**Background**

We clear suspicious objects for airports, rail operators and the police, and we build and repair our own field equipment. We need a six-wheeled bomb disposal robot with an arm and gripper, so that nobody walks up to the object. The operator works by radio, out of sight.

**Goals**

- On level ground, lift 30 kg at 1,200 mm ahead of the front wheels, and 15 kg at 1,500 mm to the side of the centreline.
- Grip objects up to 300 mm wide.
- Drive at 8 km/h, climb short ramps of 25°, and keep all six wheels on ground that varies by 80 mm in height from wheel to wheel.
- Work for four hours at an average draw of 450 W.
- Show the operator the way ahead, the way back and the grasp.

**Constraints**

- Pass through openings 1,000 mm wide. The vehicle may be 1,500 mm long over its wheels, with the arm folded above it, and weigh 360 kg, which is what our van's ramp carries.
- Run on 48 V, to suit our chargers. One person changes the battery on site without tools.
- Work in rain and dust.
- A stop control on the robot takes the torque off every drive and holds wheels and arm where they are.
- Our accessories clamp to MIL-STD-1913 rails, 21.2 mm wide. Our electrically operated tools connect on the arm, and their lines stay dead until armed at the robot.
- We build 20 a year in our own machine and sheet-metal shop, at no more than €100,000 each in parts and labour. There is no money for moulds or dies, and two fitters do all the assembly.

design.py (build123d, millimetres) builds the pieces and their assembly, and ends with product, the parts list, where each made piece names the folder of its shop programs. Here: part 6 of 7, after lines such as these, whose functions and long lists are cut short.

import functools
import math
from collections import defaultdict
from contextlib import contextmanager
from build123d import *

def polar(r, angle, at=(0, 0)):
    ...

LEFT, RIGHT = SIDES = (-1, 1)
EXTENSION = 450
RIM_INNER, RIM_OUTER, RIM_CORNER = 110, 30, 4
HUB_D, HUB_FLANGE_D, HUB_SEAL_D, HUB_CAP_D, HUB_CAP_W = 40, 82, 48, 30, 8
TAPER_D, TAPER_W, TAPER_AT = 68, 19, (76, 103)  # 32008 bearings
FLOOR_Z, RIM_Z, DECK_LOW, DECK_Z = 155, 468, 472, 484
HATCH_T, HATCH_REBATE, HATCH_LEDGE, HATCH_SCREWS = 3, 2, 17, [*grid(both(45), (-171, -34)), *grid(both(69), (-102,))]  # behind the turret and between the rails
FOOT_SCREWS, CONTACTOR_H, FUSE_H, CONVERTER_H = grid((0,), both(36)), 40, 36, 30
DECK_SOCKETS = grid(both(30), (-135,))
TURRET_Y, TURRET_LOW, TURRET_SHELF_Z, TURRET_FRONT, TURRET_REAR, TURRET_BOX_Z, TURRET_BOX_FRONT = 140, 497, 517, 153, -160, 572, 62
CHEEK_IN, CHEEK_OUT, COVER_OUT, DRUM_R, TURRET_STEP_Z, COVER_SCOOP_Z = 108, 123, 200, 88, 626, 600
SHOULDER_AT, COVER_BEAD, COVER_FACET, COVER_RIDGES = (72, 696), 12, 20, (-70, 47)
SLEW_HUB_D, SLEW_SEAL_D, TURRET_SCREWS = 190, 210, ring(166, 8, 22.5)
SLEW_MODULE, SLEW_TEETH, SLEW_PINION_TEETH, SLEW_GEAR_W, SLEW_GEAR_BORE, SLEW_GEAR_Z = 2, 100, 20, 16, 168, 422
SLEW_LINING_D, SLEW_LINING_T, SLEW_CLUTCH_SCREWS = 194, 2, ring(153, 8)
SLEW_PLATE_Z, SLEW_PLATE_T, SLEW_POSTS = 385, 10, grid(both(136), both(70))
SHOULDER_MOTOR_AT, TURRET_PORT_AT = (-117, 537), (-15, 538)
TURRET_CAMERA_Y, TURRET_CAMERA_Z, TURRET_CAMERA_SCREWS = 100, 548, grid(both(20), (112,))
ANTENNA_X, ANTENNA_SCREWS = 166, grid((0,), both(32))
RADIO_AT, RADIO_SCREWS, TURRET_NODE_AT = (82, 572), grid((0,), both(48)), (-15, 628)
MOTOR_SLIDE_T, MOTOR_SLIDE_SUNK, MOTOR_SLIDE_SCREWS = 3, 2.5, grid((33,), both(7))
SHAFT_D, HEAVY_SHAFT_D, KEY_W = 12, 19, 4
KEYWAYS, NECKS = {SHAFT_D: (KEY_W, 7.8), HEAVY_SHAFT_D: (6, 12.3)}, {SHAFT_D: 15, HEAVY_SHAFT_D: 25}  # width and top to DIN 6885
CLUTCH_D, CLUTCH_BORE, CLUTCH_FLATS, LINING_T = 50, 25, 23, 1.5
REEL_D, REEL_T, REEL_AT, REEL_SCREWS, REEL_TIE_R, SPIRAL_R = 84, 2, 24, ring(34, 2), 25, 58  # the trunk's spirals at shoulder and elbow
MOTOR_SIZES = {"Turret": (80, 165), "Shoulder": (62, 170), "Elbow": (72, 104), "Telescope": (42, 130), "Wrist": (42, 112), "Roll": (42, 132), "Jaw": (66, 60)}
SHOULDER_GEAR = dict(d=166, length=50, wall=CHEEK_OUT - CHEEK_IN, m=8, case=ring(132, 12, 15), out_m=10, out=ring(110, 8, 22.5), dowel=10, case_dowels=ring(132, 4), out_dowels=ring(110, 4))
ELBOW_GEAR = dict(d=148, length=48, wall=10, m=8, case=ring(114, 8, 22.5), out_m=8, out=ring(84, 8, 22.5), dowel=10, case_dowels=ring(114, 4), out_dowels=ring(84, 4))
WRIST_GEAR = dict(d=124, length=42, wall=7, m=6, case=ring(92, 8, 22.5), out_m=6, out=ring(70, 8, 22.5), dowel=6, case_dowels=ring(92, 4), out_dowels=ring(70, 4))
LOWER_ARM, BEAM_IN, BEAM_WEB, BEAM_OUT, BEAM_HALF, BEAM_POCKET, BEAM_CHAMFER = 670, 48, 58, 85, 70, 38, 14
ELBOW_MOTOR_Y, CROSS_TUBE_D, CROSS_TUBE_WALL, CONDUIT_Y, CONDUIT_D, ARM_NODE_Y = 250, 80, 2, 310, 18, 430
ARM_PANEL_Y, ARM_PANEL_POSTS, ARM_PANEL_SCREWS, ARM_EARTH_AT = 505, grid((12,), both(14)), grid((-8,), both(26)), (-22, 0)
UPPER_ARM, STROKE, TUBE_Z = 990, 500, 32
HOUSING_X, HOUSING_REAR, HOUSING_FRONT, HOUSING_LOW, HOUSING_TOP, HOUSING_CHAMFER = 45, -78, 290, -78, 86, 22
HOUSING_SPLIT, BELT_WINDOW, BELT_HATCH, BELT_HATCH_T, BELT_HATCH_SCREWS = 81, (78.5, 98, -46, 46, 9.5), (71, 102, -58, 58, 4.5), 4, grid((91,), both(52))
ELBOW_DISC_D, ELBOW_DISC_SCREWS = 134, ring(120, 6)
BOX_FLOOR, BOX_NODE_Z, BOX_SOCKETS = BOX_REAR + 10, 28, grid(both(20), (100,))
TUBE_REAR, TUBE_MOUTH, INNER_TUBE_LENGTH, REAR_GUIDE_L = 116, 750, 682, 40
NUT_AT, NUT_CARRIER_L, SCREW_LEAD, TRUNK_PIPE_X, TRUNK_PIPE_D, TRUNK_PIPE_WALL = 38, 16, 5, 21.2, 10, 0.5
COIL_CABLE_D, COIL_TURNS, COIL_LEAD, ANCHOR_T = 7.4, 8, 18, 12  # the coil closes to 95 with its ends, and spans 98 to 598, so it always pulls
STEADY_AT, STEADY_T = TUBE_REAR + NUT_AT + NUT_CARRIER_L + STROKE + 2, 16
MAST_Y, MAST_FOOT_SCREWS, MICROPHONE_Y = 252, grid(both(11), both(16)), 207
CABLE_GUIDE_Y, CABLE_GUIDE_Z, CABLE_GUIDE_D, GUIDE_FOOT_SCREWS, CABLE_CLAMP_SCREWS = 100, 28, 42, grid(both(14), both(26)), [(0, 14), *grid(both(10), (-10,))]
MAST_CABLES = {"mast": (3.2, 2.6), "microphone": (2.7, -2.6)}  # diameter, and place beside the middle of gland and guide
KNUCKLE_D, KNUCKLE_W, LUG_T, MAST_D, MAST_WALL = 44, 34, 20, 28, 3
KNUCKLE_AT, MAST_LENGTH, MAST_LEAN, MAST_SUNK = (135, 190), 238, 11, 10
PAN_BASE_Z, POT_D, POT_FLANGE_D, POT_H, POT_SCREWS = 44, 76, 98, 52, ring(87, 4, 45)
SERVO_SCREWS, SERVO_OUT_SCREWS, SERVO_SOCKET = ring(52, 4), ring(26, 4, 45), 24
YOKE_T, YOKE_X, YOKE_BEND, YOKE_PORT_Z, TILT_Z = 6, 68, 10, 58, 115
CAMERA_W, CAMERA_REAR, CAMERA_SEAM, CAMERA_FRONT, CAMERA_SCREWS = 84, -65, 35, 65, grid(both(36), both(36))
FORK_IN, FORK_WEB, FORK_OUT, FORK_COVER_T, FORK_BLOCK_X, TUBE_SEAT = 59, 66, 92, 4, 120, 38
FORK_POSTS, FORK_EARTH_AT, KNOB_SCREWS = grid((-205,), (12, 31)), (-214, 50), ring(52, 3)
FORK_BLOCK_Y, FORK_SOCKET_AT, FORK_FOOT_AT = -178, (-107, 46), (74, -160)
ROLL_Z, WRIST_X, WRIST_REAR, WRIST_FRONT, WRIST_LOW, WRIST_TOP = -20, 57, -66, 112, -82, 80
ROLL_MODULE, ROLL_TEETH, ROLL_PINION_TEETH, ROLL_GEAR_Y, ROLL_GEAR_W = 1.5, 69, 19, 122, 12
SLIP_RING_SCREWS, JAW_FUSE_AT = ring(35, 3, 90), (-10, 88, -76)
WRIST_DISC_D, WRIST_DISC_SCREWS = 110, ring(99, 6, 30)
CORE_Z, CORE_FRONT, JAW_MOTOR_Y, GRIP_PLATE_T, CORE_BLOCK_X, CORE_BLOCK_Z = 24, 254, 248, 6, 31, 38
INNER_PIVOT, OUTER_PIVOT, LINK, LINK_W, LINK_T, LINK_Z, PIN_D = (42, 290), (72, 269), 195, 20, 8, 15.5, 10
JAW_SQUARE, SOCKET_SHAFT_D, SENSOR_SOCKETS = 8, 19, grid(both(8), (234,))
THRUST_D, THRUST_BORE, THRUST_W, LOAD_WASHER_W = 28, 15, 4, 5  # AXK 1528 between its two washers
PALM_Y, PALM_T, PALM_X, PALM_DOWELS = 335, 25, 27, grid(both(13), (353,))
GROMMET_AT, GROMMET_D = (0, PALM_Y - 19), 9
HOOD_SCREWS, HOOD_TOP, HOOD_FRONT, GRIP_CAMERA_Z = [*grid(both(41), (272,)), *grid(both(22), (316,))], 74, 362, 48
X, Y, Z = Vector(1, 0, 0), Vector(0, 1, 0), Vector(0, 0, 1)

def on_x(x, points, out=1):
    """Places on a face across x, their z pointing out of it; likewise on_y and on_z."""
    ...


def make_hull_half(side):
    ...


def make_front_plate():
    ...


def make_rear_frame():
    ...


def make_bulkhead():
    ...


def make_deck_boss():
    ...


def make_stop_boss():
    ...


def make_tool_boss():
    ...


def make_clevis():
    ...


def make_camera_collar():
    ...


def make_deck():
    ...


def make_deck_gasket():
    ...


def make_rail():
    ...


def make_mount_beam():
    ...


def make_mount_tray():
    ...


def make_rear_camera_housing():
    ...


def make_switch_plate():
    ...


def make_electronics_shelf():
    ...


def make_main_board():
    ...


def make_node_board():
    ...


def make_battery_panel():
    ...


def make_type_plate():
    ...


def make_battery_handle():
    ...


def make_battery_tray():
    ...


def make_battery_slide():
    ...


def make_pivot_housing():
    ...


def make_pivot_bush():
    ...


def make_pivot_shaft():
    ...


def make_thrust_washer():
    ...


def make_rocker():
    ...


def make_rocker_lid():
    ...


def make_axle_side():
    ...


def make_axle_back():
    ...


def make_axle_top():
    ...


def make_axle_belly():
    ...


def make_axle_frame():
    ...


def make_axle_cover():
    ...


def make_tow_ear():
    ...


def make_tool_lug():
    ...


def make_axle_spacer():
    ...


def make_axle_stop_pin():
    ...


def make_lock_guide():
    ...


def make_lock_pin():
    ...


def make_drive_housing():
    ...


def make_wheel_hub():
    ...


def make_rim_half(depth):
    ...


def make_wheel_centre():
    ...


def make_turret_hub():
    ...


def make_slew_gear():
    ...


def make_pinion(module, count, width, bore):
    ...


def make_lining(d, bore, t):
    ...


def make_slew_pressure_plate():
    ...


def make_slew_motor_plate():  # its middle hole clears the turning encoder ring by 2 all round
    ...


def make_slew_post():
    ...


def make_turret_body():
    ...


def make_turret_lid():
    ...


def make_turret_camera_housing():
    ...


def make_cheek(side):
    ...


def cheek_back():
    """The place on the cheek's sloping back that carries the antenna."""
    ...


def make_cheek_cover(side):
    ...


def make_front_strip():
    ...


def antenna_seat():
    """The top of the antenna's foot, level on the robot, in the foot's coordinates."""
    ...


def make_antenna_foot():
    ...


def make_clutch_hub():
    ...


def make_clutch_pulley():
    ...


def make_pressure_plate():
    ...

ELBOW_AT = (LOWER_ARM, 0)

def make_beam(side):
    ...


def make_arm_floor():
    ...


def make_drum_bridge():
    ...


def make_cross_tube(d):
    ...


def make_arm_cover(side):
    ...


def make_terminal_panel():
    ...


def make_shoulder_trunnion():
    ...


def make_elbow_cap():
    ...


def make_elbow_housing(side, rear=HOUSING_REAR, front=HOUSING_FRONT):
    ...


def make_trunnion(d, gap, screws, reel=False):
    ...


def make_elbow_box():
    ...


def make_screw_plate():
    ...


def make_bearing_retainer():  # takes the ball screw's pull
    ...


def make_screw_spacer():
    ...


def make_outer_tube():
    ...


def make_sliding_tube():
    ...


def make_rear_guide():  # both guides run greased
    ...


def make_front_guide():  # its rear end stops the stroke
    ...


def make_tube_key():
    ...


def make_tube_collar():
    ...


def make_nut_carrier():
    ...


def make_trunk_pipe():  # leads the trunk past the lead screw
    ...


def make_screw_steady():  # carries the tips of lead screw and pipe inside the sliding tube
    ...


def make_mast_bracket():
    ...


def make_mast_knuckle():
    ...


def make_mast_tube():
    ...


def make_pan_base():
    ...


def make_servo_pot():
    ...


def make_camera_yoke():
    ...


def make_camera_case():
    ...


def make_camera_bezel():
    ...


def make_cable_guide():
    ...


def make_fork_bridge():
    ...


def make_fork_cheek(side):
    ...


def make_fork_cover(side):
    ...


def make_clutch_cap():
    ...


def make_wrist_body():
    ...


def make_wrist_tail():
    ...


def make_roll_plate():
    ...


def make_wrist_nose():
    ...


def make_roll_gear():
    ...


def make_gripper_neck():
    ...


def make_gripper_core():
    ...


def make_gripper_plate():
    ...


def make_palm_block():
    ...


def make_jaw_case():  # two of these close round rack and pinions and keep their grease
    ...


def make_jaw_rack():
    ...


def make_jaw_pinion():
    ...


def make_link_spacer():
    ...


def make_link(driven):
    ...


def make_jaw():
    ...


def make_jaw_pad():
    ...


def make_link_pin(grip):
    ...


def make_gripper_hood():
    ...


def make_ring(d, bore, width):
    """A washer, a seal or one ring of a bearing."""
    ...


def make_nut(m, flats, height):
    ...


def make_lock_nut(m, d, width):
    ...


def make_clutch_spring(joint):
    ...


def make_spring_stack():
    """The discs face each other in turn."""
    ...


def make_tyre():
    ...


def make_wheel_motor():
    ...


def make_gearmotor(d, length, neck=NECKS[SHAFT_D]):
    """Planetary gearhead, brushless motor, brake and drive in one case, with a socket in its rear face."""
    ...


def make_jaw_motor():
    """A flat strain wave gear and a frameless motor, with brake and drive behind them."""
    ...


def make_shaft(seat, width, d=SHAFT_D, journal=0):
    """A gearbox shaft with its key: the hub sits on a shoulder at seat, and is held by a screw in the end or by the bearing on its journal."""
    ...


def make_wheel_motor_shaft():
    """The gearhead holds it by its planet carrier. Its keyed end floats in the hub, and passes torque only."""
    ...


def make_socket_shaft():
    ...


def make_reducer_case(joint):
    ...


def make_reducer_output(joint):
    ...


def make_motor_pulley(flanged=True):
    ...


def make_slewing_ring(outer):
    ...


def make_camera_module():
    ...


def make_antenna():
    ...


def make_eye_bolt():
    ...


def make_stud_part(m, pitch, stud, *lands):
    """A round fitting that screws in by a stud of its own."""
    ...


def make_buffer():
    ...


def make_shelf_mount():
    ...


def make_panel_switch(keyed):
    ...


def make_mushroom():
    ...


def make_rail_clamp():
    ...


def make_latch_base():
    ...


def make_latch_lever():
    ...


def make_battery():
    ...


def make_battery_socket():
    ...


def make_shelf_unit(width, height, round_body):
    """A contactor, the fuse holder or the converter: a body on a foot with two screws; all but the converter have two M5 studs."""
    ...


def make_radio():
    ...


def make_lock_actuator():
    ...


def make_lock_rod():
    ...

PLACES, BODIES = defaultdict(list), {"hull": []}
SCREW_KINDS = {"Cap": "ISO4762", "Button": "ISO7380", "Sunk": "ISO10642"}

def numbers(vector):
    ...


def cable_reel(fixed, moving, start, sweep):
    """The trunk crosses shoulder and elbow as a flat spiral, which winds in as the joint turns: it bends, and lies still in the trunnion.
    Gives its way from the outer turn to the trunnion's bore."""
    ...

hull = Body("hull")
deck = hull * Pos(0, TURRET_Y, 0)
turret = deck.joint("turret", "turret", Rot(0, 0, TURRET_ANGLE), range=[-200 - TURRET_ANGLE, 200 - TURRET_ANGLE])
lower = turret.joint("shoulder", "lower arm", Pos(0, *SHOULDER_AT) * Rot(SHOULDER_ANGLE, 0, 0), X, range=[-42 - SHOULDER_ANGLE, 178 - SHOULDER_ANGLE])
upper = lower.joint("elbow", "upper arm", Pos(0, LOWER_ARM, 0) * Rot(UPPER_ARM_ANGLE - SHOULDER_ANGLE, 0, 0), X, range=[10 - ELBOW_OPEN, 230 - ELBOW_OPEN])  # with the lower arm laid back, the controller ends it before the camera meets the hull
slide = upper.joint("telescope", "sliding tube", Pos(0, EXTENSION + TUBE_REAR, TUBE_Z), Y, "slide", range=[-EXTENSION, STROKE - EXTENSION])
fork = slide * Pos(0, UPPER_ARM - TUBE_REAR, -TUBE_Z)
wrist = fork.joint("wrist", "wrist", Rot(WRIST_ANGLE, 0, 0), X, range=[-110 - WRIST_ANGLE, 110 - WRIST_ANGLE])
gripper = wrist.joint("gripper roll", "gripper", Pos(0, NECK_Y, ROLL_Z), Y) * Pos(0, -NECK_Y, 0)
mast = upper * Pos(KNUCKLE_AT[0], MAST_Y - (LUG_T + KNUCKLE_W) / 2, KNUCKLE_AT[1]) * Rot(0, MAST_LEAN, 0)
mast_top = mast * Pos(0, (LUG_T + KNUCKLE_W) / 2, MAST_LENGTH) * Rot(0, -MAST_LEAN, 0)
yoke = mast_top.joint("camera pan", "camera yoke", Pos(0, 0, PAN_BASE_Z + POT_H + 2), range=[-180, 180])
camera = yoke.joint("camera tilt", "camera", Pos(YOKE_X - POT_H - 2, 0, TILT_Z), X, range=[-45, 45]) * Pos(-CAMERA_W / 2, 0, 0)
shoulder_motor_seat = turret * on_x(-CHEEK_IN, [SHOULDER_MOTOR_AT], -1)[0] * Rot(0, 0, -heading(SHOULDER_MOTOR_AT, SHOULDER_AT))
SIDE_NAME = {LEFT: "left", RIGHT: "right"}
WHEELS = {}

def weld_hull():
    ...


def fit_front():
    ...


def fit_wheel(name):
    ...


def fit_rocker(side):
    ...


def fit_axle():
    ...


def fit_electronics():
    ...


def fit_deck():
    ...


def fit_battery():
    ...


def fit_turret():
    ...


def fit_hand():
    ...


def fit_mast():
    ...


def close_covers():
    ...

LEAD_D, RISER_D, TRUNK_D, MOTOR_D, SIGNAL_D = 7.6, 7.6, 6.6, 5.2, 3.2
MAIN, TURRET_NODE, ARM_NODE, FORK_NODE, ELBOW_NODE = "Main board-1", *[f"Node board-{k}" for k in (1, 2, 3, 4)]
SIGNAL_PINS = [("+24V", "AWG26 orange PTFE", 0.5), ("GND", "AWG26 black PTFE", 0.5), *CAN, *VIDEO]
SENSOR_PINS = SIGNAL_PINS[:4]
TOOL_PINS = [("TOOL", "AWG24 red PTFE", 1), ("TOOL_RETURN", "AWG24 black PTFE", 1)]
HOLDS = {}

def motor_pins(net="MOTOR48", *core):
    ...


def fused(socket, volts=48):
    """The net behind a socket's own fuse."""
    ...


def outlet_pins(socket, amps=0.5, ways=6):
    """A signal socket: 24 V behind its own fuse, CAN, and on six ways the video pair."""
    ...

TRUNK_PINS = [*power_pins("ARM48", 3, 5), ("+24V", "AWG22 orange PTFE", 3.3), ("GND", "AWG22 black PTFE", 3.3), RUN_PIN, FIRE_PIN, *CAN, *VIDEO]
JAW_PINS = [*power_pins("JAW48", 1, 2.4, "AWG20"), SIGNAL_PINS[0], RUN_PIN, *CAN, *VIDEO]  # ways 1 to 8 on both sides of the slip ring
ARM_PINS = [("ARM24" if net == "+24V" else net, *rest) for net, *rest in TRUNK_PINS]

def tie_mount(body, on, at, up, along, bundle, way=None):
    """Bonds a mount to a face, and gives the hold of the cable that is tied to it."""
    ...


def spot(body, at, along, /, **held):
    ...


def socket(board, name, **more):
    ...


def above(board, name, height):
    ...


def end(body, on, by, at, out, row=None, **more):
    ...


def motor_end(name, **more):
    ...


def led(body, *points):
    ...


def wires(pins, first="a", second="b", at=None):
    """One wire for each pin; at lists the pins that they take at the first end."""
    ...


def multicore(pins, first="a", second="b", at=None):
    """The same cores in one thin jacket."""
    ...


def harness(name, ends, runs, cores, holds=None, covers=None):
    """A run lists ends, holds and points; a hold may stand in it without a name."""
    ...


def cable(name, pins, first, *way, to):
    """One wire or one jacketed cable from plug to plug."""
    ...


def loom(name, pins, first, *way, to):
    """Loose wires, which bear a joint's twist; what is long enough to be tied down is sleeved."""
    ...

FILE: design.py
def wire_hatch():
    """The cables are long enough for the hatch to lie beside its opening."""
    for k, (name, (x, y)) in enumerate(zip(("left deck socket", "right deck socket"), DECK_SOCKETS), 1):
        cable(name, outlet_pins(name), socket(MAIN, name), *led(hull, (x, -28, 290), (x, -110, 300), (x, -190, 330), (x, -110, 375), (x, -45, 420), (x, -58, 466)), tie_mount(hull, "Deck hatch-1", (x, -80, DECK_Z - HATCH_T), -Z, -Y, SIGNAL_D),
              hull.point(x, y + 18, 445), to=end(hull, f"Accessory socket-{k}", "solder", (x, y, DECK_LOW), -Z, X, pitch=1.6))


COAX = {"kind": "RG316 coax", "d": 2.5, "from": "a", "to": "b", "amps": 0.1}


def wire_turret():
    y, z = TURRET_PORT_AT
    harness("Turret trunk", {"a": socket(MAIN, "arm"), "feed": socket(MAIN, "shoulder motor"), "b": socket(TURRET_NODE, "in"),
                             "motor": end(shoulder_motor_seat * Pos(0, 0, -MOTOR_SIZES["Shoulder"][1]), "Shoulder motor-1", "Micro-Fit 2x4", (0, 0, 0), -Z, X, after="@left cheek")},
            [["a", above(MAIN, "arm", 32), hull.point(18, 72, 215), "floor"], ["feed", above(MAIN, "shoulder motor", 32), hull.point(34, 76, 212), "floor"],
             ["floor", *led(deck, (0, 0, 215), (0, 0, 380), (0, 0, 495)), turret.point(22, -2, 526), "shelf"],
             ["shelf", turret.point(112, y + 8, z), "b"], ["shelf", *led(turret, (86, -30, z - 6), (88, -60, z), (88, -100, z)), "motor"]],
            wires([(net.replace("ARM24", "ARM24>+24V"), *rest) for net, *rest in ARM_PINS]) + wires(motor_pins(fused("shoulder motor"), 6), "feed", "motor"),
            {"floor": HOLDS["under turret"], "shelf": tie_mount(turret, "Turret body-1", (58, -4, TURRET_SHELF_Z), Z, X, RISER_D)}, {3: {"cover": "braid"}})  # loose wires along the axis, where they twist
    cable("turret camera", outlet_pins("a", 0.13), socket(TURRET_NODE, "a", fitted_in_place=True), above(TURRET_NODE, "a", 20), *led(turret, (152, -25, 580), (135, y, z - 6), (95, y, z - 6)),
          tie_mount(turret, "Turret body-1", (52, 20, TURRET_SHELF_Z), Z, -X, SIGNAL_D), turret.point(12, 26, 542), spot(turret, (0, TURRET_BOX_FRONT - 3, TURRET_CAMERA_Z), Y, by="Sealing grommet-1"),
          to=end(turret, "Camera module-3", "lead", (0, TURRET_CAMERA_Y + 22, TURRET_CAMERA_Z), -Y))
    edge = RADIO_AT[0] - 32
    cable("radio", outlet_pins("b", 0.63), socket(TURRET_NODE, "b"), above(TURRET_NODE, "b", 22), turret.point(152, 22, 604), to=end(turret, "Radio-1", "JST PH 6", (140, edge, 598), -Y, Z))
    ways = {LEFT: [*led(turret, (132, y + 14, z + 9), (100, y, z + 10), (0, y - 8, 560), (-100, y, z), (-150, y - 4, z + 10), (-ANTENNA_X, -20, 600))], RIGHT: led(turret, (160, 10, 560), (172, -40, 570))}
    for k, side in enumerate(SIDES):
        seat = turret * Pos(side * ANTENNA_X, 0, 0) * cheek_back() * antenna_seat()
        cable(f"{SIDE_NAME[side]} antenna", COAX, end(turret, "Radio-1", "SMA", (142, edge, 548 + 22 * k), -Y), *ways[side], to=end(seat, f"Antenna-{k + 1}", "SMA", (0, 0, -56), -Z))


def encoder_cable(name, node, body, number, x, centre, *way, side=1):
    cable(f"{name} encoder", outlet_pins("c", 0.05, 4), socket(node, "c"), *way, to=end(body, f"Encoder head-{number}", "lead", (x + 18.5, centre[0] + 34, centre[1] + 13 * side), Z * side))


def wire_shoulder(cheek):
    y, z = SHOULDER_AT
    encoder_cable("shoulder", TURRET_NODE, turret, 3, CHEEK_IN, SHOULDER_AT, above(TURRET_NODE, "c", 20), *led(turret, (156, -8, 652), (132, 28, 642)),
                  tie_mount(turret, "Right cheek-1", (CHEEK_OUT, y - 10, z - 50), X, Y, SIGNAL_D), turret.point(128, y + 24, z - 38), side=-1)
    outer = tie_mount(turret, "Right cheek-1", (CHEEK_OUT, *polar(SPIRAL_R, 150, SHOULDER_AT)), X, Vector(0, *polar(1, 50)), TRUNK_D)
    loom("shoulder trunk", TRUNK_PINS, socket(TURRET_NODE, "out"), outer, *cable_reel(cheek, lower, 150, -630),
         *led(lower, (100, 0, 0), (72, 30, -5), (67, 100, -12)), HOLDS["beam root"], lower.point(68, ELBOW_MOTOR_Y, -22), HOLDS["beam middle"], to=socket(ARM_NODE, "in"))


def wire_lower_arm():
    def on_web(side, y, z, bundle):
        return tie_mount(lower, f"{SIDE_NAME[side].capitalize()} beam-1", (side * BEAM_WEB, y, z), side * X, Y, bundle)

    HOLDS.update({"beam root": on_web(RIGHT, 180, -18, TRUNK_D), "beam middle": on_web(RIGHT, 345, -18, TRUNK_D), "beam tip": on_web(RIGHT, 560, 0, TRUNK_D)})
    loom("elbow motor", motor_pins(), socket(ARM_NODE, "motor"), on_web(RIGHT, 330, 18, MOTOR_D), lower.point(77, 270, 6), to=motor_end("Elbow"))
    encoder_cable("elbow", ARM_NODE, lower, 2, BEAM_IN, ELBOW_AT, lower.point(80, 480, 22), on_web(RIGHT, 580, 24, SIGNAL_D), *led(lower, (68, 650, 48), (68, 692, 42)))
    posts = {name: end(lower, f"{name.capitalize()} terminal-1", "solder", (1.5 - BEAM_OUT, ARM_PANEL_Y + a, -b), X) for name, (a, b) in zip(("red", "black"), ARM_PANEL_POSTS)}
    harness("Arm tool line", {"a": socket(ARM_NODE, "tool"), **posts},
            [["a", *led(lower, (81, 440, -28), (79, 350, -10), (60, CONDUIT_Y, 0), (-54, CONDUIT_Y, 0)), on_web(LEFT, 350, 0, 2), "tie"], ["tie", lower.point(-68, 540, 8), "red"], ["tie", lower.point(-68, 540, -8), "black"]],
            wires(TOOL_PINS[:1], second="red") + wires(TOOL_PINS[1:], second="black", at=(2,)), {"tie": on_web(LEFT, 490, 0, 2)}, {0: {"cover": "sleeve"}})


def wire_telescope_motor():
    loom("telescope motor", motor_pins("MOTOR48", 2), socket(ELBOW_NODE, "motor"), *led(upper, (16, -100, -36), (28, -90, 5), (29, -74, 29), (29, 0, 29), (28, 72, 28), (28, 86, 5), (28, 102, -19), (28, 190, -21)),
          HOLDS["telescope motor"], upper.point(16, 266, -32), to=motor_end("Telescope"))


def wire_coil():
    """The trunk crosses the telescope as a retractile cable on three guide rods. It is slipped over them and drawn through the pipe on the bench; beyond the two bushes its cores run in braid."""
    first, last = STEADY_AT + STEADY_T, TUBE_REAR + EXTENSION + INNER_TUBE_LENGTH - ANCHOR_T
    count = 8 * COIL_TURNS - 2
    coil = [upper.point(*(Vector(0, first + COIL_LEAD / 2 + (last - first - COIL_LEAD) * k / count, TUBE_Z) + X.rotate(Axis.Y, 45 * k) * TRUNK_PIPE_X)) for k in range(1, count)]
    rear, front = Vector(TRUNK_PIPE_X, first, TUBE_Z), Vector(0, last, TUBE_Z + TRUNK_PIPE_X)
    harness("Telescope trunk", {"a": socket(ELBOW_NODE, "out", fitted_in_place=True), "b": socket(FORK_NODE, "in", fitted_in_place=True, after="@fork"),
                                "rear": spot(upper, rear - Y * 30, Y, by="strip", body=upper.name), "front": spot(upper, front + Y * (ANCHOR_T + 2), Y, by="strip", body=slide.name)},
            [["a", *led(upper, (0, -113, 88), (18, -96, 88), (24, -96, 36), (24, 0, 36), (26, 72, 36), (28, 88, 34), (25, 99, TUBE_Z), (TRUNK_PIPE_X, TUBE_REAR - 6, TUBE_Z)), "rear"],
             ["rear", "steady", *coil, "anchor", "front"], ["front", fork.point(2, -176, 66), "bridge", *led(fork, (62, -172, 58), (77, -160, 38)), "b"]],
            wires(TRUNK_PINS, second="rear") + wires(TRUNK_PINS, "front")
            + [{**multicore(TRUNK_PINS, "rear", "front")[0], "kind": "14x0.14 PUR robot cable with twisted pairs, heat-set as a retractile coil", "d": COIL_CABLE_D}],
            {"steady": spot(upper, rear - Y * 4, Y, by="Cable bush-1"), "anchor": spot(upper, front + Y * 4, Y, by="Cable bush-2", after="Cable bush-2"), "bridge": HOLDS.setdefault("fork bridge", {})},
            {0: {"cover": "braid", "dressed": True}, 2: {"cover": "braid"}})


def wire_telescope():
    outer = tie_mount(lower, "Right beam-1", (BEAM_WEB, *polar(SPIRAL_R, 230, ELBOW_AT)), X, Vector(0, *polar(1, 320)), TRUNK_D)
    loom("elbow trunk", TRUNK_PINS, socket(ARM_NODE, "out"), HOLDS["beam tip"], outer, *cable_reel(lower * on_x(BEAM_IN, [ELBOW_AT])[0], upper, 230, 630),
         *led(upper, (44, 0, 0), (27, -20, 16), (22, -50, 28), (22, -78, 28), (-6, -92, 0), (-11, -98, -36)), to=socket(ELBOW_NODE, "in"))
    loom("slip ring", JAW_PINS, end(gripper, "Slip ring rotor-1", "lead", (0, WRIST_FRONT + 26, 0), Y),
          *led(gripper, (-4, 166, -3), (-22, 178, -14), (-26, 178, 10), (-10, 173, 8)), to=end(gripper, "Jaw motor-1", "Micro-Fit 2x4", (0, JAW_MOTOR_Y - MOTOR_SIZES["Jaw"][1], 0), -Y, X))


def wire_fork(inside):
    roll = motor_pins("JAW48", 1.1, "AWG20")
    loom("wrist motor", motor_pins("MOTOR48", 2), socket(FORK_NODE, "motor"), *led(fork, (82, -165, 68), (84, -200, 50), (80, -188, 20)), to=motor_end("Wrist"))
    encoder_cable("wrist", FORK_NODE, fork, 4, FORK_IN, (0, 0), fork.point(87, -45, 66), tie_mount(fork, "Right fork cheek-1", (FORK_WEB, 0, 62), X, Y, SIGNAL_D))
    harness("Wrist trunk", {"a": socket(FORK_NODE, "out"), "motor": motor_end("Roll", after="Roll motor-1"), "ring": end(wrist, "Slip ring stator-1", "lead", (0, WRIST_FRONT - 28, ROLL_Z), -Y),
                            "fuse": end(wrist, "Jaw fuse-1", "lead", Vector(JAW_FUSE_AT) + 4 * Z, -Y)},
            [["a", *led(fork, (86, -22, 26), (96, -6, 8), (80, 0, 0)), *led(wrist, (40, 0, 0), (24, 12, -24)), "tie"], ["tie", "ring"], ["tie", wrist.point(14, 66, -54), "fuse"],
             ["tie", *led(wrist, (22, 62, -20), (12, 46, 4), (10, -10, 12), (14, -36, 16), (19, -44, 32)), "motor"]],
            [wires(TRUNK_PINS[:1], second="fuse", at=(pin,))[0][:-1] + [1.6] for pin in (1, 2, 3)] + wires(roll[:2], "fuse", "motor", at=(2, 2)) + wires(JAW_PINS[:1], "fuse", "ring", at=(2,))
            + wires(roll, second="motor", at=(1, 2, 4, 5, 9, 8, 11, 12))[2:] + wires(JAW_PINS, second="ring", at=(3, 6, 7, 9, 11, 12, 13, 14))[1:], {"tie": inside})
    posts = {name: end(fork, f"{name.capitalize()} terminal-2", "solder", (14 - FORK_BLOCK_X, *at), X) for name, at in zip(("black", "red"), FORK_POSTS)}
    harness("Fork tool line", {"a": socket(FORK_NODE, "tool"), **posts},
            [["a", *led(fork, (87, -80, 8), (84, -145, 14), (64, -162, 44), (0, -158, 52), (-56, -170, 58)), "split"], ["split", *led(fork, (-74, -212, 70), (-80, -212, 40)), "red"], ["split", *led(fork, (-72, -216, 50), (-76, -212, 16)), "black"]],
            wires(TOOL_PINS[:1], second="red") + wires(TOOL_PINS[1:], second="black", at=(2,)), {"split": tie_mount(fork, "Left fork cheek-1", (-FORK_WEB, -189, 57), -X, -Y, 2)})
    cable("fork socket", outlet_pins("a"), socket(FORK_NODE, "a"), *led(fork, (87, -110, 74), (76, -152, 74), (60, -163, 66)),
          HOLDS["fork socket"], *led(fork, (-20, -170, 74), (-62, -166, 64), (-80, -186, 66), (-86, -208, 54), (-100, -210, 47)),
          to=end(fork, "Accessory socket-4", "solder", (FORK_SOCKET_AT[0], FORK_BLOCK_Y - 12, FORK_SOCKET_AT[1]), -Y, Z, pitch=1.6))


def sensor_socket(k, plug, **more):
    return end(gripper, "Jaw motor-1", plug, (*SENSOR_SOCKETS[k], MOTOR_SIZES["Jaw"][0] / 2 - 3), Z, X, **more)


def wire_gripper():
    top = CORE_Z + GRIP_PLATE_T
    cable("grip force", SENSOR_PINS, sensor_socket(0, "JST GH 4", fitted_in_place=True), gripper.point(-8, 246, 48), tie_mount(gripper, "Gripper plate-2", (-6, 282, top), Z, Y, SIGNAL_D),
          *led(gripper, (-1, 306, 38), (*GROMMET_AT, top - 3), (0, PALM_Y - 6, 18)), to=end(gripper, "Grip force sensor-1", "lead", (0, PALM_Y + 3 * THRUST_W, 18), -Y))
    cable("gripper camera", SIGNAL_PINS, sensor_socket(1, "JST GH 6"), *led(gripper, (10, 238, 56), (22, 252, 56), (8, 270, 52), (-8, 292, 52), (4, 318, 50)),
          to=end(gripper, "Camera module-4", "lead", (0, HOOD_FRONT - 24, GRIP_CAMERA_Z), -Y))


def servo_end(pot, number, side):
    return end(pot, f"Camera servo-{number}", "JST PH 6", (0, side * SERVO_SOCKET, POT_H - 28), -Z, X, fitted_in_place=True)


def wire_pan(pan_pot, tilt_pot, grommets):
    """Loose in the hollow shaft, where it twists; sleeved from grommet to grommet."""
    HOLDS["pan socket"] = servo_end(pan_pot, 1, -1)
    harness("Camera pan", {"a": servo_end(pan_pot, 1, 1), "b": servo_end(tilt_pot, 2, 1)},
            [["a", *led(pan_pot, (0, 12, 7), (0, 0, 24)), "foot"], ["foot", *led(yoke, (10, 0, 26), (50, 0, 54), (YOKE_X + 3, 0, YOKE_PORT_Z), (YOKE_X + 24, 0, 74)), "head"], ["head", *led(tilt_pot, (8, 20, 7), (21, 10, 9), (20, 18, 14)), "b"]], wires(outlet_pins("b", 0.8)),
            {"foot": spot(yoke, (0, 0, YOKE_T / 2), Z, by=grommets[0]), "head": spot(yoke, (YOKE_X + YOKE_T / 2, 0, TILT_Z - SERVO_SOCKET), -X, by=grommets[1])}, {1: {"cover": "shrink"}})


def wire_camera(tilt_pot):
    cable("camera tilt", outlet_pins("b", 0.46), servo_end(tilt_pot, 2, -1), *led(tilt_pot, (0, -12, 7), (0, 0, 24), (0, 0, 56)), to=end(camera, "Zoom camera-1", "lead", (20, 0, 0), X))
    cable("lamp", [("LAMP", "AWG26 orange PTFE", 0.25), ("GND", "AWG26 black PTFE", 0.25)], end(camera, "Zoom camera-1", "JST GH 2", (0, 30, -28), Y, X), *led(camera, (20, 44, -20), (28, 44, 0), (18, 42, 22)),
          to=end(camera, "Lamp ring-1", "lead", (0, CAMERA_FRONT - 9, 26), -Y))


def wire_elbow_box():
    (left, z), (right, _) = BOX_SOCKETS
    cable("elbow socket", outlet_pins("a"), socket(ELBOW_NODE, "a"), *led(upper, (12, -94, 44), (12, -106, 82)), to=end(upper, "Accessory socket-3", "solder", (right, HOUSING_REAR - 12, z), -Y, X, pitch=1.6))

    def way_out(name, node_socket, *inside):
        d, off = MAST_CABLES[name]
        return [socket(ELBOW_NODE, node_socket, fitted_in_place=True), *led(upper, *inside), spot(upper, (left, HOUSING_REAR + 6, z + off), Y, by="Cable gland-1"), upper.point(-8, 10, z + 4 + 2 * off), upper.point(-d / 2, CABLE_GUIDE_Y - 45, HOUSING_TOP + CABLE_GUIDE_Z + off),
                spot(upper, (-d / 2, CABLE_GUIDE_Y, HOUSING_TOP + CABLE_GUIDE_Z + off), Y, by="Cable clamp-1", after="Cable clamp-1")]

    ties = [spot(mast, (-MAST_D / 2 - 2, 0, at), Z, tie="Mast tube-1") for at in (55, MAST_LENGTH - 55)]
    cable("mast", outlet_pins("b", 1.13), *way_out("mast", "b", (-24, -94, 44), (-24, -108, 86)), *led(upper, (6, 152, 128), (70, 195, 185)), *ties, mast_top.point(-26, -44, 0), to=HOLDS["pan socket"])
    cable("microphone", outlet_pins("c", 0.01, 4), *way_out("microphone", "c", (10, -92, 62), (-10, -100, 74), (-17, -102, 90)), to=end(upper, "Microphone-1", "lead", (0, MICROPHONE_Y - 7.5, HOUSING_TOP + 20), -Y))


def assemble():
    weld_hull()
    fit_front()
    fit_electronics()
    for side in SIDES:
        fit_rocker(side)
    fit_axle()
    fit_deck()
    fit_turret()
    fit_hand()
    fit_mast()
    close_covers()
    fit_battery()
    for name in WHEELS:
        fit_wheel(name)


# ---------------------------------------------------------------- Parts list

ALU, HARD_ALU, SHEET = "aluminium 6061-T6", "aluminium 7075-T6", "aluminium 5052-H32"
STEEL, STAINLESS, BRONZE, ACETAL, FOAM = "alloy steel 42CrMo4", "stainless steel 304", "phosphor bronze", "acetal (POM)", "foam"  # the foam is closed-cell EPDM
OLIVE, BLACK, BARE, RUBBER = "#4d5f43 paint", "#1b1c1f paint", "aluminium", "black rubber"
ZINC, BRIGHT, DARK_STEEL, HARD_COAT = "zinc steel", "stainless steel", "blackened steel", "#6f6d62 anodised aluminium"


# Drives and reducers are specified by size and rating for a supplier to build to, not taken from one catalogue
def servo(watts, ratio, rpm=3000, gear="planetary"):
    return f"brushless servo gearmotor 48 V {watts} W, {rpm} rpm, {gear} {ratio}:1, with spring brake, encoder and CAN drive with safe torque off"


WHEEL_DRIVE = servo(400, 45) + ", wound to hold its power up to 6000 rpm"
JAW_DRIVE = servo(80, 100, gear="flat strain wave gear size 17") + ", 8 mm square socket, bus terminator and two sensor sockets"
JAW_SCREW = "rolled trapezoidal lead screw Tr14x3 with machined ends and a bronze nut with an M20x1.5 body"
SHOULDER_REDUCER = "sealed cycloidal reducer 176 mm, 191:1, with crossed roller output bearing, 1650 Nm at 2 rpm, 2500 Nm peak, 4000 Nm shock"
ELBOW_REDUCER = "sealed cycloidal reducer 148 mm, 159:1, with crossed roller output bearing, 1050 Nm at 2.5 rpm, 1600 Nm peak, 2600 Nm shock"
WRIST_REDUCER = "high-torque strain wave reducer size 32, 100:1, with crossed roller output bearing, 280 Nm mean, 430 Nm peak, 840 Nm shock"
LEAD_SCREW = "rolled ball screw 16x5 with machined ends and a nut with an M26x1.5 nose"
CLUTCH_SPRING = "clutch disc spring 50x25.4x{}, free height {}"
LOCK_DRIVE = "self-locking linear actuator 24 V 10 W, 150 N, with stroke sensor, switch input and CAN"
CAMERA_SERVO = "hollow-shaft servo actuator 24 V 8 W, 3 Nm, with brake, encoder and CAN"
SLIP_RING = "capsule slip ring, 8 ways, 60 V 5 A"
STOP_BUTTON = "latching emergency stop button 22 mm, two NC contacts, 24 V 3 A"
LATCH = "over-centre toggle latch with safety catch, adjustable pad and red grip, holds 2 kN"

# Edges under paint are broken 0.2 to 0.4: in the tumbler up to 300 long, else in the program; what no cutter reaches there is dressed by hand
MADE = {
    "Left hull half": (SHEET, OLIVE),
    "Right hull half": (SHEET, OLIVE),
    "Front plate": (SHEET, OLIVE),
    "Rear frame": (SHEET, OLIVE),
    "Bulkhead": (SHEET, OLIVE),
    "Deck boss": (ALU, OLIVE),
    "Stop boss": (ALU, OLIVE),
    "Tool boss": (ALU, OLIVE),
    "Clevis": (ALU, OLIVE),
    "Camera collar": (ALU, BLACK),
    "Deck": (ALU, OLIVE),
    "Deck gasket": (FOAM, RUBBER),
    "Rail": (ALU, BLACK),
    "Mount beam": (ALU, BLACK),
    "Mount tray": (SHEET, BLACK),
    "Rear camera housing": (ALU, BLACK),
    "Switch plate": (SHEET, OLIVE),
    "Electronics shelf": (SHEET, BARE),
    "Main board": ("FR4", "green plastic"),
    "Node board": ("FR4", "green plastic"),
    "Battery panel": (SHEET, "#1c2230 paint"),
    "Type plate": (SHEET, "#6d757c paint"),
    "Battery handle": (STAINLESS, BRIGHT),
    "Battery tray": (SHEET, BARE),
    "Battery slide": (ACETAL, "white plastic"),
    "Pivot housing": (ALU, OLIVE),
    "Pivot bush": (BRONZE, "bronze"),
    "Pivot shaft": (STEEL, ZINC),
    "Thrust washer": (STAINLESS, BRIGHT),
    "Rocker": (ALU, OLIVE),
    "Rocker lid": (ALU, OLIVE),
    "Axle side": (SHEET, OLIVE),
    "Axle back": (SHEET, OLIVE),
    "Axle top": (SHEET, OLIVE),
    "Axle belly": (SHEET, OLIVE),
    "Axle frame": (SHEET, OLIVE),
    "Axle cover": (SHEET, OLIVE),
    "Tow ear": (SHEET, OLIVE),
    "Tool lug": (ALU, OLIVE),
    "Axle spacer": (ALU, OLIVE),
    "Axle stop pin": (STAINLESS, BRIGHT),
    "Lock guide": (BRONZE, "bronze"),
    "Lock pin": ("stainless steel 420", BRIGHT),
    "Drive housing": (ALU, BLACK),
    "Wheel hub": (STEEL, ZINC),
    "Inner rim": (SHEET, BLACK),
    "Outer rim": (SHEET, BLACK),
    "Wheel centre": (ALU, BLACK),
    "Turret hub": (ALU, BLACK),
    "Turret gear": (STEEL, DARK_STEEL),
    "Turret pinion": (STEEL, DARK_STEEL),
    "Turret lining": ("phenolic laminate", "brown plastic"),
    "Turret pressure plate": (ALU, BARE),
    "Turret motor plate": (ALU, BARE),
    "Turret drive post": (ALU, BARE),
    "Turret body": (ALU, OLIVE),
    "Turret lid": (SHEET, OLIVE),
    "Turret camera housing": (ALU, BLACK),
    "Left cheek": (ALU, OLIVE),
    "Right cheek": (ALU, OLIVE),
    "Left cheek cover": (ALU, OLIVE),
    "Right cheek cover": (ALU, OLIVE),
    "Front strip": (SHEET, OLIVE),
    "Antenna foot": (ALU, OLIVE),
    "Clutch hub": (STEEL, DARK_STEEL),
    "Clutch pulley": (HARD_ALU, HARD_COAT),
    "Clutch lining": ("phenolic laminate", "brown plastic"),
    "Pressure plate": (STAINLESS, BRIGHT),
    "Left beam": (ALU, OLIVE),
    "Right beam": (ALU, OLIVE),
    "Arm floor": (ALU, OLIVE),
    "Drum bridge": (ALU, OLIVE),
    "Cross tube": (ALU, OLIVE),
    "Wire conduit": (ALU, OLIVE),
    "Left arm cover": (SHEET, OLIVE),
    "Right arm cover": (SHEET, OLIVE),
    "Terminal panel": (ALU, OLIVE),
    "Bearing retainer": (STAINLESS, BRIGHT),
    "Shoulder trunnion": (HARD_ALU, OLIVE),
    "Elbow cap": (ALU, OLIVE),
    "Left elbow housing": (ALU, OLIVE),
    "Right elbow housing": (ALU, OLIVE),
    "Elbow trunnion": (HARD_ALU, OLIVE),
    "Wrist trunnion": (HARD_ALU, OLIVE),
    "Elbow box": (ALU, OLIVE),
    "Screw plate": (ALU, BARE),
    "Screw spacer": (STAINLESS, BRIGHT),
    "Outer tube": (ALU, OLIVE),
    "Sliding tube": (ALU, HARD_COAT),
    "Rear guide": (ACETAL, "white plastic"),
    "Front guide": (ACETAL, "white plastic"),
    "Telescope key": (BRONZE, "bronze"),
    "Tube collar": (ALU, OLIVE),
    "Nut carrier": (ALU, BARE),
    "Trunk pipe": (STAINLESS, BRIGHT),
    "Screw steady": (BRONZE, "bronze"),
    "Mast bracket": (ALU, BLACK),
    "Mast knuckle": (ALU, BLACK),
    "Mast tube": (ALU, BLACK),
    "Pan base": (ALU, BLACK),
    "Servo pot": (ALU, BLACK),
    "Camera yoke": (SHEET, BLACK),
    "Camera case": (ALU, BLACK),
    "Camera bezel": (ALU, BLACK),
    "Cable guide": (ALU, BLACK),
    "Fork bridge": (ALU, OLIVE),
    "Left fork cheek": (ALU, OLIVE),
    "Right fork cheek": (ALU, OLIVE),
    "Left fork cover": (ALU, OLIVE),
    "Right fork cover": (ALU, OLIVE),
    "Clutch cap": (ALU, BLACK),
    "Wrist body": (ALU, OLIVE),
    "Wrist tail": (ALU, BLACK),
    "Roll plate": (ALU, OLIVE),
    "Wrist nose": (ALU, OLIVE),
    "Roll gear": (STEEL, DARK_STEEL),
    "Roll pinion": (STEEL, DARK_STEEL),
    "Gripper neck": (ALU, BLACK),
    "Gripper core": (ALU, BLACK),
    "Gripper plate": (HARD_ALU, BLACK),
    "Palm block": (ALU, BLACK),
    "Jaw case": (ALU, BLACK),
    "Jaw rack": (STEEL, DARK_STEEL),
    "Jaw pinion": (STEEL, DARK_STEEL),
    "Inner link": (HARD_ALU, BLACK),
    "Outer link": (HARD_ALU, BLACK),
    "Link spacer": (ALU, BLACK),
    "Jaw": (HARD_ALU, BLACK),
    "Jaw pad": (HARD_ALU, BLACK),
    "Finger pin": ("stainless steel 420", BRIGHT),
    "Jaw pin": ("stainless steel 420", BRIGHT),
    "Gripper hood": (ALU, BLACK),
    "Deck hatch": (SHEET, OLIVE),
    "Hatch gasket": (FOAM, RUBBER),
    "Battery gasket": (FOAM, RUBBER),
    "Axle gasket": (FOAM, RUBBER),
    "Battery keeper": (ACETAL, "white plastic"),
    "Jaw rib": ("rubber EPDM", RUBBER),
    "Thrust collar": (STEEL, DARK_STEEL),
    "Hood lid": (ALU, BLACK),
    "Motor slide": (STAINLESS, BRIGHT),
    "Wrist shield": (SHEET, OLIVE),
    "Pinion support": (HARD_ALU, BARE),
    "Lock sector": (STEEL, ZINC),
    "Battery catch": ("stainless spring steel 301", BRIGHT),
    "Wiper": ("rubber NBR", RUBBER),
    "Mount cheek": (SHEET, BLACK),
    "Notice plate": (SHEET, BARE),
    "Elbow lap plate": (SHEET, OLIVE),
    "Shoulder lap plate": (SHEET, OLIVE),
    "Elbow box plate": (SHEET, OLIVE),
    "Cable clamp": (ALU, BLACK),
    "Fork guard": (SHEET, OLIVE),
    "Bearing spacer": (STAINLESS, BRIGHT),
    "Key cover": (ALU, OLIVE),
    "Coil anchor": (ALU, BARE),
    "Coil rod": (STAINLESS, BRIGHT),
    "Elbow ring": (ALU, OLIVE),
    "Belt hatch": (SHEET, OLIVE),
    "Cable reel": (SHEET, BARE),
}


def parts_list():
    pieces = {name: {"folder": name.lower().replace(" ", "_"), "material": material, "finish": finish} for name, (material, finish) in MADE.items()}
    for name in PLACES:
        if name.split()[0] in SCREW_KINDS and " screw M" in name:
            pieces[name] = {"bought": f"{SCREW_KINDS[name.split()[0]]} {name.split()[-1]}", "finish": BRIGHT}
        if name.startswith("Dowel"):
            pieces[name] = {"bought": f"ISO2338 {name.split()[-1]}", "finish": BRIGHT}
    pieces["Stop boss"]["threads"] = threads_of(make_stop_boss())
    pieces["Battery catch"]["flexible"] = True
    return pieces


def threads_of(shape):
    return [{"male": f.get("male", False), "d": f["d"], "pitch": f["pitch"], "from": numbers(f["at"]), "to": numbers(Vector(f["at"]) + Vector(f["along"]) * f["depth"])}
            for f in shape.table if f["kind"] in ("tap", "thread")]


def bought(shape, name, finish, grams, **more):
    return {"bought": name, "finish": finish, "grams": grams, **({"threads": threads_of(shape)} if threads_of(shape) else {}), **more}


if __name__ == "__main__":
    assemble()
    assembly = Compound(children=[
        PLACES["Left hull half"][0] * make_hull_half(LEFT),  # Left hull half-1
        PLACES["Right hull half"][0] * make_hull_half(RIGHT),  # Right hull half-1
        PLACES["Front plate"][0] * make_front_plate(),  # Front plate-1
        PLACES["Rear frame"][0] * make_rear_frame(),  # Rear frame-1
        PLACES["Bulkhead"][0] * make_bulkhead(),  # Bulkhead-1
        *[at * make_deck_boss() for at in PLACES["Deck boss"]],  # Deck boss
        *[at * make_stop_boss() for at in PLACES["Stop boss"]],  # Stop boss
        *[at * make_tool_boss() for at in PLACES["Tool boss"]],  # Tool boss
        *[at * make_clevis() for at in PLACES["Clevis"]],  # Clevis
        *[at * make_camera_collar() for at in PLACES["Camera collar"]],  # Camera collar
        PLACES["Deck"][0] * make_deck(),  # Deck-1
        PLACES["Deck gasket"][0] * make_deck_gasket(),  # Deck gasket-1
        *[at * make_rail() for at in PLACES["Rail"]],  # Rail
        *[at * make_mount_beam() for at in PLACES["Mount beam"]],  # Mount beam
        PLACES["Mount tray"][0] * make_mount_tray(),  # Mount tray-1
        PLACES["Rear camera housing"][0] * make_rear_camera_housing(),  # Rear camera housing-1
        PLACES["Switch plate"][0] * make_switch_plate(),  # Switch plate-1
        PLACES["Electronics shelf"][0] * make_electronics_shelf(),  # Electronics shelf-1
        PLACES["Main board"][0] * make_main_board(),  # Main board-1
        *[at * make_node_board() for at in PLACES["Node board"]],  # Node board
        PLACES["Battery panel"][0] * make_battery_panel(),  # Battery panel-1
        PLACES["Type plate"][0] * make_type_plate(),  # Type plate-1
        PLACES["Battery handle"][0] * make_battery_handle(),  # Battery handle-1
        PLACES["Battery tray"][0] * make_battery_tray(),  # Battery tray-1
        *[at * make_battery_slide() for at in PLACES["Battery slide"]],  # Battery slide
        *[at * make_pivot_housing() for at in PLACES["Pivot housing"]],  # Pivot housing
        *[at * make_pivot_bush() for at in PLACES["Pivot bush"]],  # Pivot bush
        *[at * make_pivot_shaft() for at in PLACES["Pivot shaft"]],  # Pivot shaft
        *[at * make_thrust_washer() for at in PLACES["Thrust washer"]],  # Thrust washer
        *[at * make_rocker() for at in PLACES["Rocker"]],  # Rocker
        *[at * make_rocker_lid() for at in PLACES["Rocker lid"]],  # Rocker lid
        *[at * make_axle_side() for at in PLACES["Axle side"]],  # Axle side
        PLACES["Axle back"][0] * make_axle_back(),  # Axle back-1
        PLACES["Axle top"][0] * make_axle_top(),  # Axle top-1
        PLACES["Axle belly"][0] * make_axle_belly(),  # Axle belly-1
        PLACES["Axle frame"][0] * make_axle_frame(),  # Axle frame-1
        PLACES["Axle cover"][0] * make_axle_cover(),  # Axle cover-1
        *[at * make_tow_ear() for at in PLACES["Tow ear"]],  # Tow ear
        *[at * make_tool_lug() for at in PLACES["Tool lug"]],  # Tool lug
        *[at * make_axle_spacer() for at in PLACES["Axle spacer"]],  # Axle spacer
        PLACES["Axle stop pin"][0] * make_axle_stop_pin(),  # Axle stop pin-1
        PLACES["Lock guide"][0] * make_lock_guide(),  # Lock guide-1
        PLACES["Lock pin"][0] * make_lock_pin(),  # Lock pin-1
        *[at * make_drive_housing() for at in PLACES["Drive housing"]],  # Drive housing
        *[at * make_wheel_hub() for at in PLACES["Wheel hub"]],  # Wheel hub
        *[at * make_rim_half(RIM_INNER) for at in PLACES["Inner rim"]],  # Inner rim
        *[at * make_rim_half(RIM_OUTER) for at in PLACES["Outer rim"]],  # Outer rim
        *[at * make_wheel_centre() for at in PLACES["Wheel centre"]],  # Wheel centre
        PLACES["Turret hub"][0] * make_turret_hub(),  # Turret hub-1
        PLACES["Turret gear"][0] * make_slew_gear(),  # Turret gear-1
        PLACES["Turret pinion"][0] * make_pinion(SLEW_MODULE, SLEW_PINION_TEETH, SLEW_GEAR_W, HEAVY_SHAFT_D),  # Turret pinion-1
        *[at * make_lining(SLEW_LINING_D, SLEW_GEAR_BORE, SLEW_LINING_T) for at in PLACES["Turret lining"]],  # Turret lining
        PLACES["Turret pressure plate"][0] * make_slew_pressure_plate(),  # Turret pressure plate-1
        PLACES["Turret motor plate"][0] * make_slew_motor_plate(),  # Turret motor plate-1
        *[at * make_slew_post() for at in PLACES["Turret drive post"]],  # Turret drive post
        PLACES["Turret body"][0] * make_turret_body(),  # Turret body-1
        PLACES["Turret lid"][0] * make_turret_lid(),  # Turret lid-1
        PLACES["Turret camera housing"][0] * make_turret_camera_housing(),  # Turret camera housing-1
        PLACES["Left cheek"][0] * make_cheek(LEFT),  # Left cheek-1
        PLACES["Right cheek"][0] * make_cheek(RIGHT),  # Right cheek-1
        PLACES["Left cheek cover"][0] * make_cheek_cover(LEFT),  # Left cheek cover-1
        PLACES["Right cheek cover"][0] * make_cheek_cover(RIGHT),  # Right cheek cover-1
        *[at * make_front_strip() for at in PLACES["Front strip"]],  # Front strip
        *[at * make_antenna_foot() for at in PLACES["Antenna foot"]],  # Antenna foot
        *[at * make_clutch_hub() for at in PLACES["Clutch hub"]],  # Clutch hub
        *[at * make_clutch_pulley() for at in PLACES["Clutch pulley"]],  # Clutch pulley
        *[at * make_lining(CLUTCH_D, CLUTCH_BORE, LINING_T) for at in PLACES["Clutch lining"]],  # Clutch lining
        *[at * make_pressure_plate() for at in PLACES["Pressure plate"]],  # Pressure plate
        PLACES["Left beam"][0] * make_beam(LEFT),  # Left beam-1
        PLACES["Right beam"][0] * make_beam(RIGHT),  # Right beam-1
        PLACES["Arm floor"][0] * make_arm_floor(),  # Arm floor-1
        PLACES["Drum bridge"][0] * make_drum_bridge(),  # Drum bridge-1
        PLACES["Cross tube"][0] * make_cross_tube(CROSS_TUBE_D),  # Cross tube-1
        PLACES["Wire conduit"][0] * make_cross_tube(CONDUIT_D),  # Wire conduit-1

        PLACES["Left arm cover"][0] * make_arm_cover(LEFT),  # Left arm cover-1
        PLACES["Right arm cover"][0] * make_arm_cover(RIGHT),  # Right arm cover-1
        PLACES["Terminal panel"][0] * make_terminal_panel(),  # Terminal panel-1
        PLACES["Bearing retainer"][0] * make_bearing_retainer(),  # Bearing retainer-1
        PLACES["Shoulder trunnion"][0] * make_shoulder_trunnion(),  # Shoulder trunnion-1
        *[at * make_elbow_cap() for at in PLACES["Elbow cap"]],  # Elbow cap
        PLACES["Left elbow housing"][0] * make_elbow_housing(LEFT, HOUSING_SPLIT),  # Left elbow housing-1
        PLACES["Right elbow housing"][0] * make_elbow_housing(RIGHT),  # Right elbow housing-1
        PLACES["Elbow trunnion"][0] * make_trunnion(ELBOW_DISC_D, BEAM_IN - HOUSING_X, tuple(ELBOW_DISC_SCREWS), True),  # Elbow trunnion-1
        PLACES["Wrist trunnion"][0] * make_trunnion(WRIST_DISC_D, FORK_IN - WRIST_X, tuple(WRIST_DISC_SCREWS)),  # Wrist trunnion-1
        PLACES["Elbow box"][0] * make_elbow_box(),  # Elbow box-1
        PLACES["Screw plate"][0] * make_screw_plate(),  # Screw plate-1
        PLACES["Screw spacer"][0] * make_screw_spacer(),  # Screw spacer-1
        PLACES["Outer tube"][0] * make_outer_tube(),  # Outer tube-1
        PLACES["Sliding tube"][0] * make_sliding_tube(),  # Sliding tube-1
        PLACES["Rear guide"][0] * make_rear_guide(),  # Rear guide-1
        PLACES["Front guide"][0] * make_front_guide(),  # Front guide-1
        PLACES["Telescope key"][0] * make_tube_key(),  # Telescope key-1
        PLACES["Tube collar"][0] * make_tube_collar(),  # Tube collar-1
        PLACES["Nut carrier"][0] * make_nut_carrier(),  # Nut carrier-1
        PLACES["Trunk pipe"][0] * make_trunk_pipe(),  # Trunk pipe-1
        PLACES["Screw steady"][0] * make_screw_steady(),  # Screw steady-1
        PLACES["Mast bracket"][0] * make_mast_bracket(),  # Mast bracket-1
        *[at * make_mast_knuckle() for at in PLACES["Mast knuckle"]],  # Mast knuckle
        PLACES["Mast tube"][0] * make_mast_tube(),  # Mast tube-1
        PLACES["Pan base"][0] * make_pan_base(),  # Pan base-1
        *[at * make_servo_pot() for at in PLACES["Servo pot"]],  # Servo pot
        PLACES["Camera yoke"][0] * make_camera_yoke(),  # Camera yoke-1
        PLACES["Camera case"][0] * make_camera_case(),  # Camera case-1
        PLACES["Camera bezel"][0] * make_camera_bezel(),  # Camera bezel-1
        PLACES["Cable guide"][0] * make_cable_guide(),  # Cable guide-1
        PLACES["Fork bridge"][0] * make_fork_bridge(),  # Fork bridge-1
        PLACES["Left fork cheek"][0] * make_fork_cheek(LEFT),  # Left fork cheek-1
        PLACES["Right fork cheek"][0] * make_fork_cheek(RIGHT),  # Right fork cheek-1
        PLACES["Left fork cover"][0] * make_fork_cover(LEFT),  # Left fork cover-1
        PLACES["Right fork cover"][0] * make_fork_cover(RIGHT),  # Right fork cover-1
        *[at * make_clutch_cap() for at in PLACES["Clutch cap"]],  # Clutch cap
        PLACES["Wrist body"][0] * make_wrist_body(),  # Wrist body-1
        PLACES["Wrist tail"][0] * make_wrist_tail(),  # Wrist tail-1
        PLACES["Roll plate"][0] * make_roll_plate(),  # Roll plate-1
        PLACES["Wrist nose"][0] * make_wrist_nose(),  # Wrist nose-1
        PLACES["Roll gear"][0] * make_roll_gear(),  # Roll gear-1
        PLACES["Roll pinion"][0] * make_pinion(ROLL_MODULE, ROLL_PINION_TEETH, ROLL_GEAR_W, SHAFT_D),  # Roll pinion-1
        PLACES["Gripper neck"][0] * make_gripper_neck(),  # Gripper neck-1
        PLACES["Gripper core"][0] * make_gripper_core(),  # Gripper core-1
        *[at * make_gripper_plate() for at in PLACES["Gripper plate"]],  # Gripper plate
        PLACES["Palm block"][0] * make_palm_block(),  # Palm block-1
        *[at * make_jaw_case() for at in PLACES["Jaw case"]],  # Jaw case
        PLACES["Jaw rack"][0] * make_jaw_rack(),  # Jaw rack-1
        *[at * make_jaw_pinion() for at in PLACES["Jaw pinion"]],  # Jaw pinion
        *[at * make_link(True) for at in PLACES["Inner link"]],  # Inner link
        *[at * make_link(False) for at in PLACES["Outer link"]],  # Outer link
        *[at * make_link_spacer() for at in PLACES["Link spacer"]],  # Link spacer
        *[at * make_jaw() for at in PLACES["Jaw"]],  # Jaw
        *[at * make_jaw_pad() for at in PLACES["Jaw pad"]],  # Jaw pad
        *[at * make_link_pin(2 * (CORE_Z + GRIP_PLATE_T)) for at in PLACES["Finger pin"]],  # Finger pin
        *[at * make_link_pin(2 * (LINK_Z + LINK_T + 0.1)) for at in PLACES["Jaw pin"]],  # Jaw pin
        PLACES["Gripper hood"][0] * make_gripper_hood(),  # Gripper hood-1
        *[at * make_tyre() for at in PLACES["Tyre"]],  # Tyre
        *[at * make_wheel_motor() for at in PLACES["Wheel motor"]],  # Wheel motor
        *[at * make_wheel_motor_shaft() for at in PLACES["Wheel motor shaft"]],  # Wheel motor shaft
        *[at * make_ring(TAPER_D, 59.1, TAPER_W) for at in PLACES["Wheel bearing cup"]],  # Wheel bearing cup
        *[at * make_ring(59, HUB_D, TAPER_W) for at in PLACES["Wheel bearing cone"]],  # Wheel bearing cone
        *[at * make_ring(TAPER_D, HUB_SEAL_D, 8) for at in PLACES["Hub seal"]],  # Hub seal
        *[at * make_lock_nut(40, 58, 9) for at in PLACES["Lock nut"]],  # Lock nut
        *[at * make_nut(12, 18, 6) for at in PLACES["Thin nut M12"]],  # Thin nut M12
        PLACES["Nut M16"][0] * make_nut(16, 24, 14.8),  # Nut M16-1
        *[at * make_buffer() for at in PLACES["Bump stop"]],  # Bump stop
        *[at * make_eye_bolt() for at in PLACES["Eye bolt"]],  # Eye bolt
        PLACES["Breather"][0] * make_stud_part(12, 1.5, 8, (28, 6), (14, 20)),  # Breather-1
        *[at * make_camera_module() for at in PLACES["Camera module"]],  # Camera module
        PLACES["Lock actuator"][0] * make_lock_actuator(),  # Lock actuator-1
        PLACES["Lock actuator rod"][0] * make_lock_rod(),  # Lock actuator rod-1
        PLACES["Battery"][0] * make_battery(),  # Battery-1
        PLACES["Battery socket"][0] * make_battery_socket(),  # Battery socket-1
        *[at * make_shelf_mount() for at in PLACES["Shelf mount"]],  # Shelf mount
        *[at * make_shelf_unit(44, CONTACTOR_H, True) for at in PLACES["Contactor"]],  # Contactor
        PLACES["Main fuse"][0] * make_shelf_unit(24, FUSE_H, False),  # Main fuse-1
        PLACES["Converter"][0] * make_shelf_unit(60, CONVERTER_H, False),  # Converter-1
        *[at * make_latch_base() for at in PLACES["Latch base"]],  # Latch base
        *[at * make_latch_lever() for at in PLACES["Latch lever"]],  # Latch lever
        PLACES["Slewing ring outer"][0] * make_slewing_ring(True),  # Slewing ring outer-1
        PLACES["Slewing ring inner"][0] * make_slewing_ring(False),  # Slewing ring inner-1
        PLACES["Turret seal"][0] * make_ring(SLEW_SEAL_D, SLEW_HUB_D, 10),  # Turret seal-1
        *[at * make_spring_stack() for at in PLACES["Turret clutch spring"]],  # Turret clutch spring
        PLACES["Turret motor"][0] * make_gearmotor(*MOTOR_SIZES["Turret"], NECKS[HEAVY_SHAFT_D]),  # Turret motor-1
        PLACES["Turret motor shaft"][0] * make_shaft(SLEW_GEAR_Z - 1 - SLEW_PLATE_Z, SLEW_GEAR_W, HEAVY_SHAFT_D),  # Turret motor shaft-1
        PLACES["Stop button"][0] * make_panel_switch(False),  # Stop button-1
        PLACES["Stop button head"][0] * make_mushroom(),  # Stop button head-1
        PLACES["Key switch"][0] * make_panel_switch(True),  # Key switch-1
        *[at * make_stud_part(16, 1.5, 12, (24, 4), (19, 9), (23, 20)) for at in PLACES["Accessory socket"]],  # Accessory socket
        *[at * make_rail_clamp() for at in PLACES["Rail clamp"]],  # Rail clamp
        PLACES["Radio"][0] * make_radio(),  # Radio-1
        *[at * make_antenna() for at in PLACES["Antenna"]],  # Antenna
        PLACES["Shoulder motor"][0] * make_gearmotor(*MOTOR_SIZES["Shoulder"]),  # Shoulder motor-1
        PLACES["Shoulder motor shaft"][0] * make_shaft(SHOULDER_GEAR["wall"] + 1, 19),  # Shoulder motor shaft-1
        PLACES["Elbow motor"][0] * make_gearmotor(*MOTOR_SIZES["Elbow"]),  # Elbow motor-1
        PLACES["Elbow motor shaft"][0] * make_shaft(ELBOW_GEAR["wall"] - 1, 19),  # Elbow motor shaft-1
        PLACES["Telescope motor"][0] * make_gearmotor(*MOTOR_SIZES["Telescope"]),  # Telescope motor-1
        PLACES["Telescope motor shaft"][0] * make_shaft(MOTOR_SLIDE_SUNK + 1, 19),  # Telescope motor shaft-1
        PLACES["Wrist motor"][0] * make_gearmotor(*MOTOR_SIZES["Wrist"]),  # Wrist motor-1
        PLACES["Wrist motor shaft"][0] * make_shaft(MOTOR_SLIDE_SUNK + 1, 19),  # Wrist motor shaft-1
        PLACES["Roll motor"][0] * make_gearmotor(*MOTOR_SIZES["Roll"]),  # Roll motor-1
        PLACES["Roll motor shaft"][0] * make_shaft(ROLL_GEAR_Y - WRIST_FRONT, ROLL_GEAR_W, SHAFT_D, 11),  # Roll motor shaft-1
        PLACES["Jaw motor"][0] * make_jaw_motor(),  # Jaw motor-1
        PLACES["Jaw motor shaft"][0] * make_socket_shaft(),  # Jaw motor shaft-1
        PLACES["Shoulder reducer case"][0] * make_reducer_case("Shoulder"),  # Shoulder reducer case-1
        PLACES["Shoulder reducer output"][0] * make_reducer_output("Shoulder"),  # Shoulder reducer output-1
        PLACES["Shoulder reducer input"][0] * make_shaft(SHOULDER_GEAR["wall"] + 1, 25),  # Shoulder reducer input-1
        PLACES["Elbow reducer case"][0] * make_reducer_case("Elbow"),  # Elbow reducer case-1
        PLACES["Elbow reducer output"][0] * make_reducer_output("Elbow"),  # Elbow reducer output-1
        PLACES["Elbow reducer input"][0] * make_shaft(ELBOW_GEAR["wall"] + 1, 25),  # Elbow reducer input-1
        PLACES["Wrist reducer case"][0] * make_reducer_case("Wrist"),  # Wrist reducer case-1
        PLACES["Wrist reducer output"][0] * make_reducer_output("Wrist"),  # Wrist reducer output-1
        PLACES["Wrist reducer input"][0] * make_shaft(WRIST_GEAR["wall"] + 1, 25),  # Wrist reducer input-1
        PLACES["Shoulder clutch spring"][0] * make_clutch_spring("Shoulder"),  # Shoulder clutch spring-1
        PLACES["Elbow clutch spring"][0] * make_clutch_spring("Elbow"),  # Elbow clutch spring-1
        PLACES["Wrist clutch spring"][0] * make_clutch_spring("Wrist"),  # Wrist clutch spring-1
        *[at * make_lock_nut(25, 38, 7) for at in PLACES["Clutch nut"]],  # Clutch nut
        *[at * make_motor_pulley() for at in PLACES["Motor pulley"]],  # Motor pulley
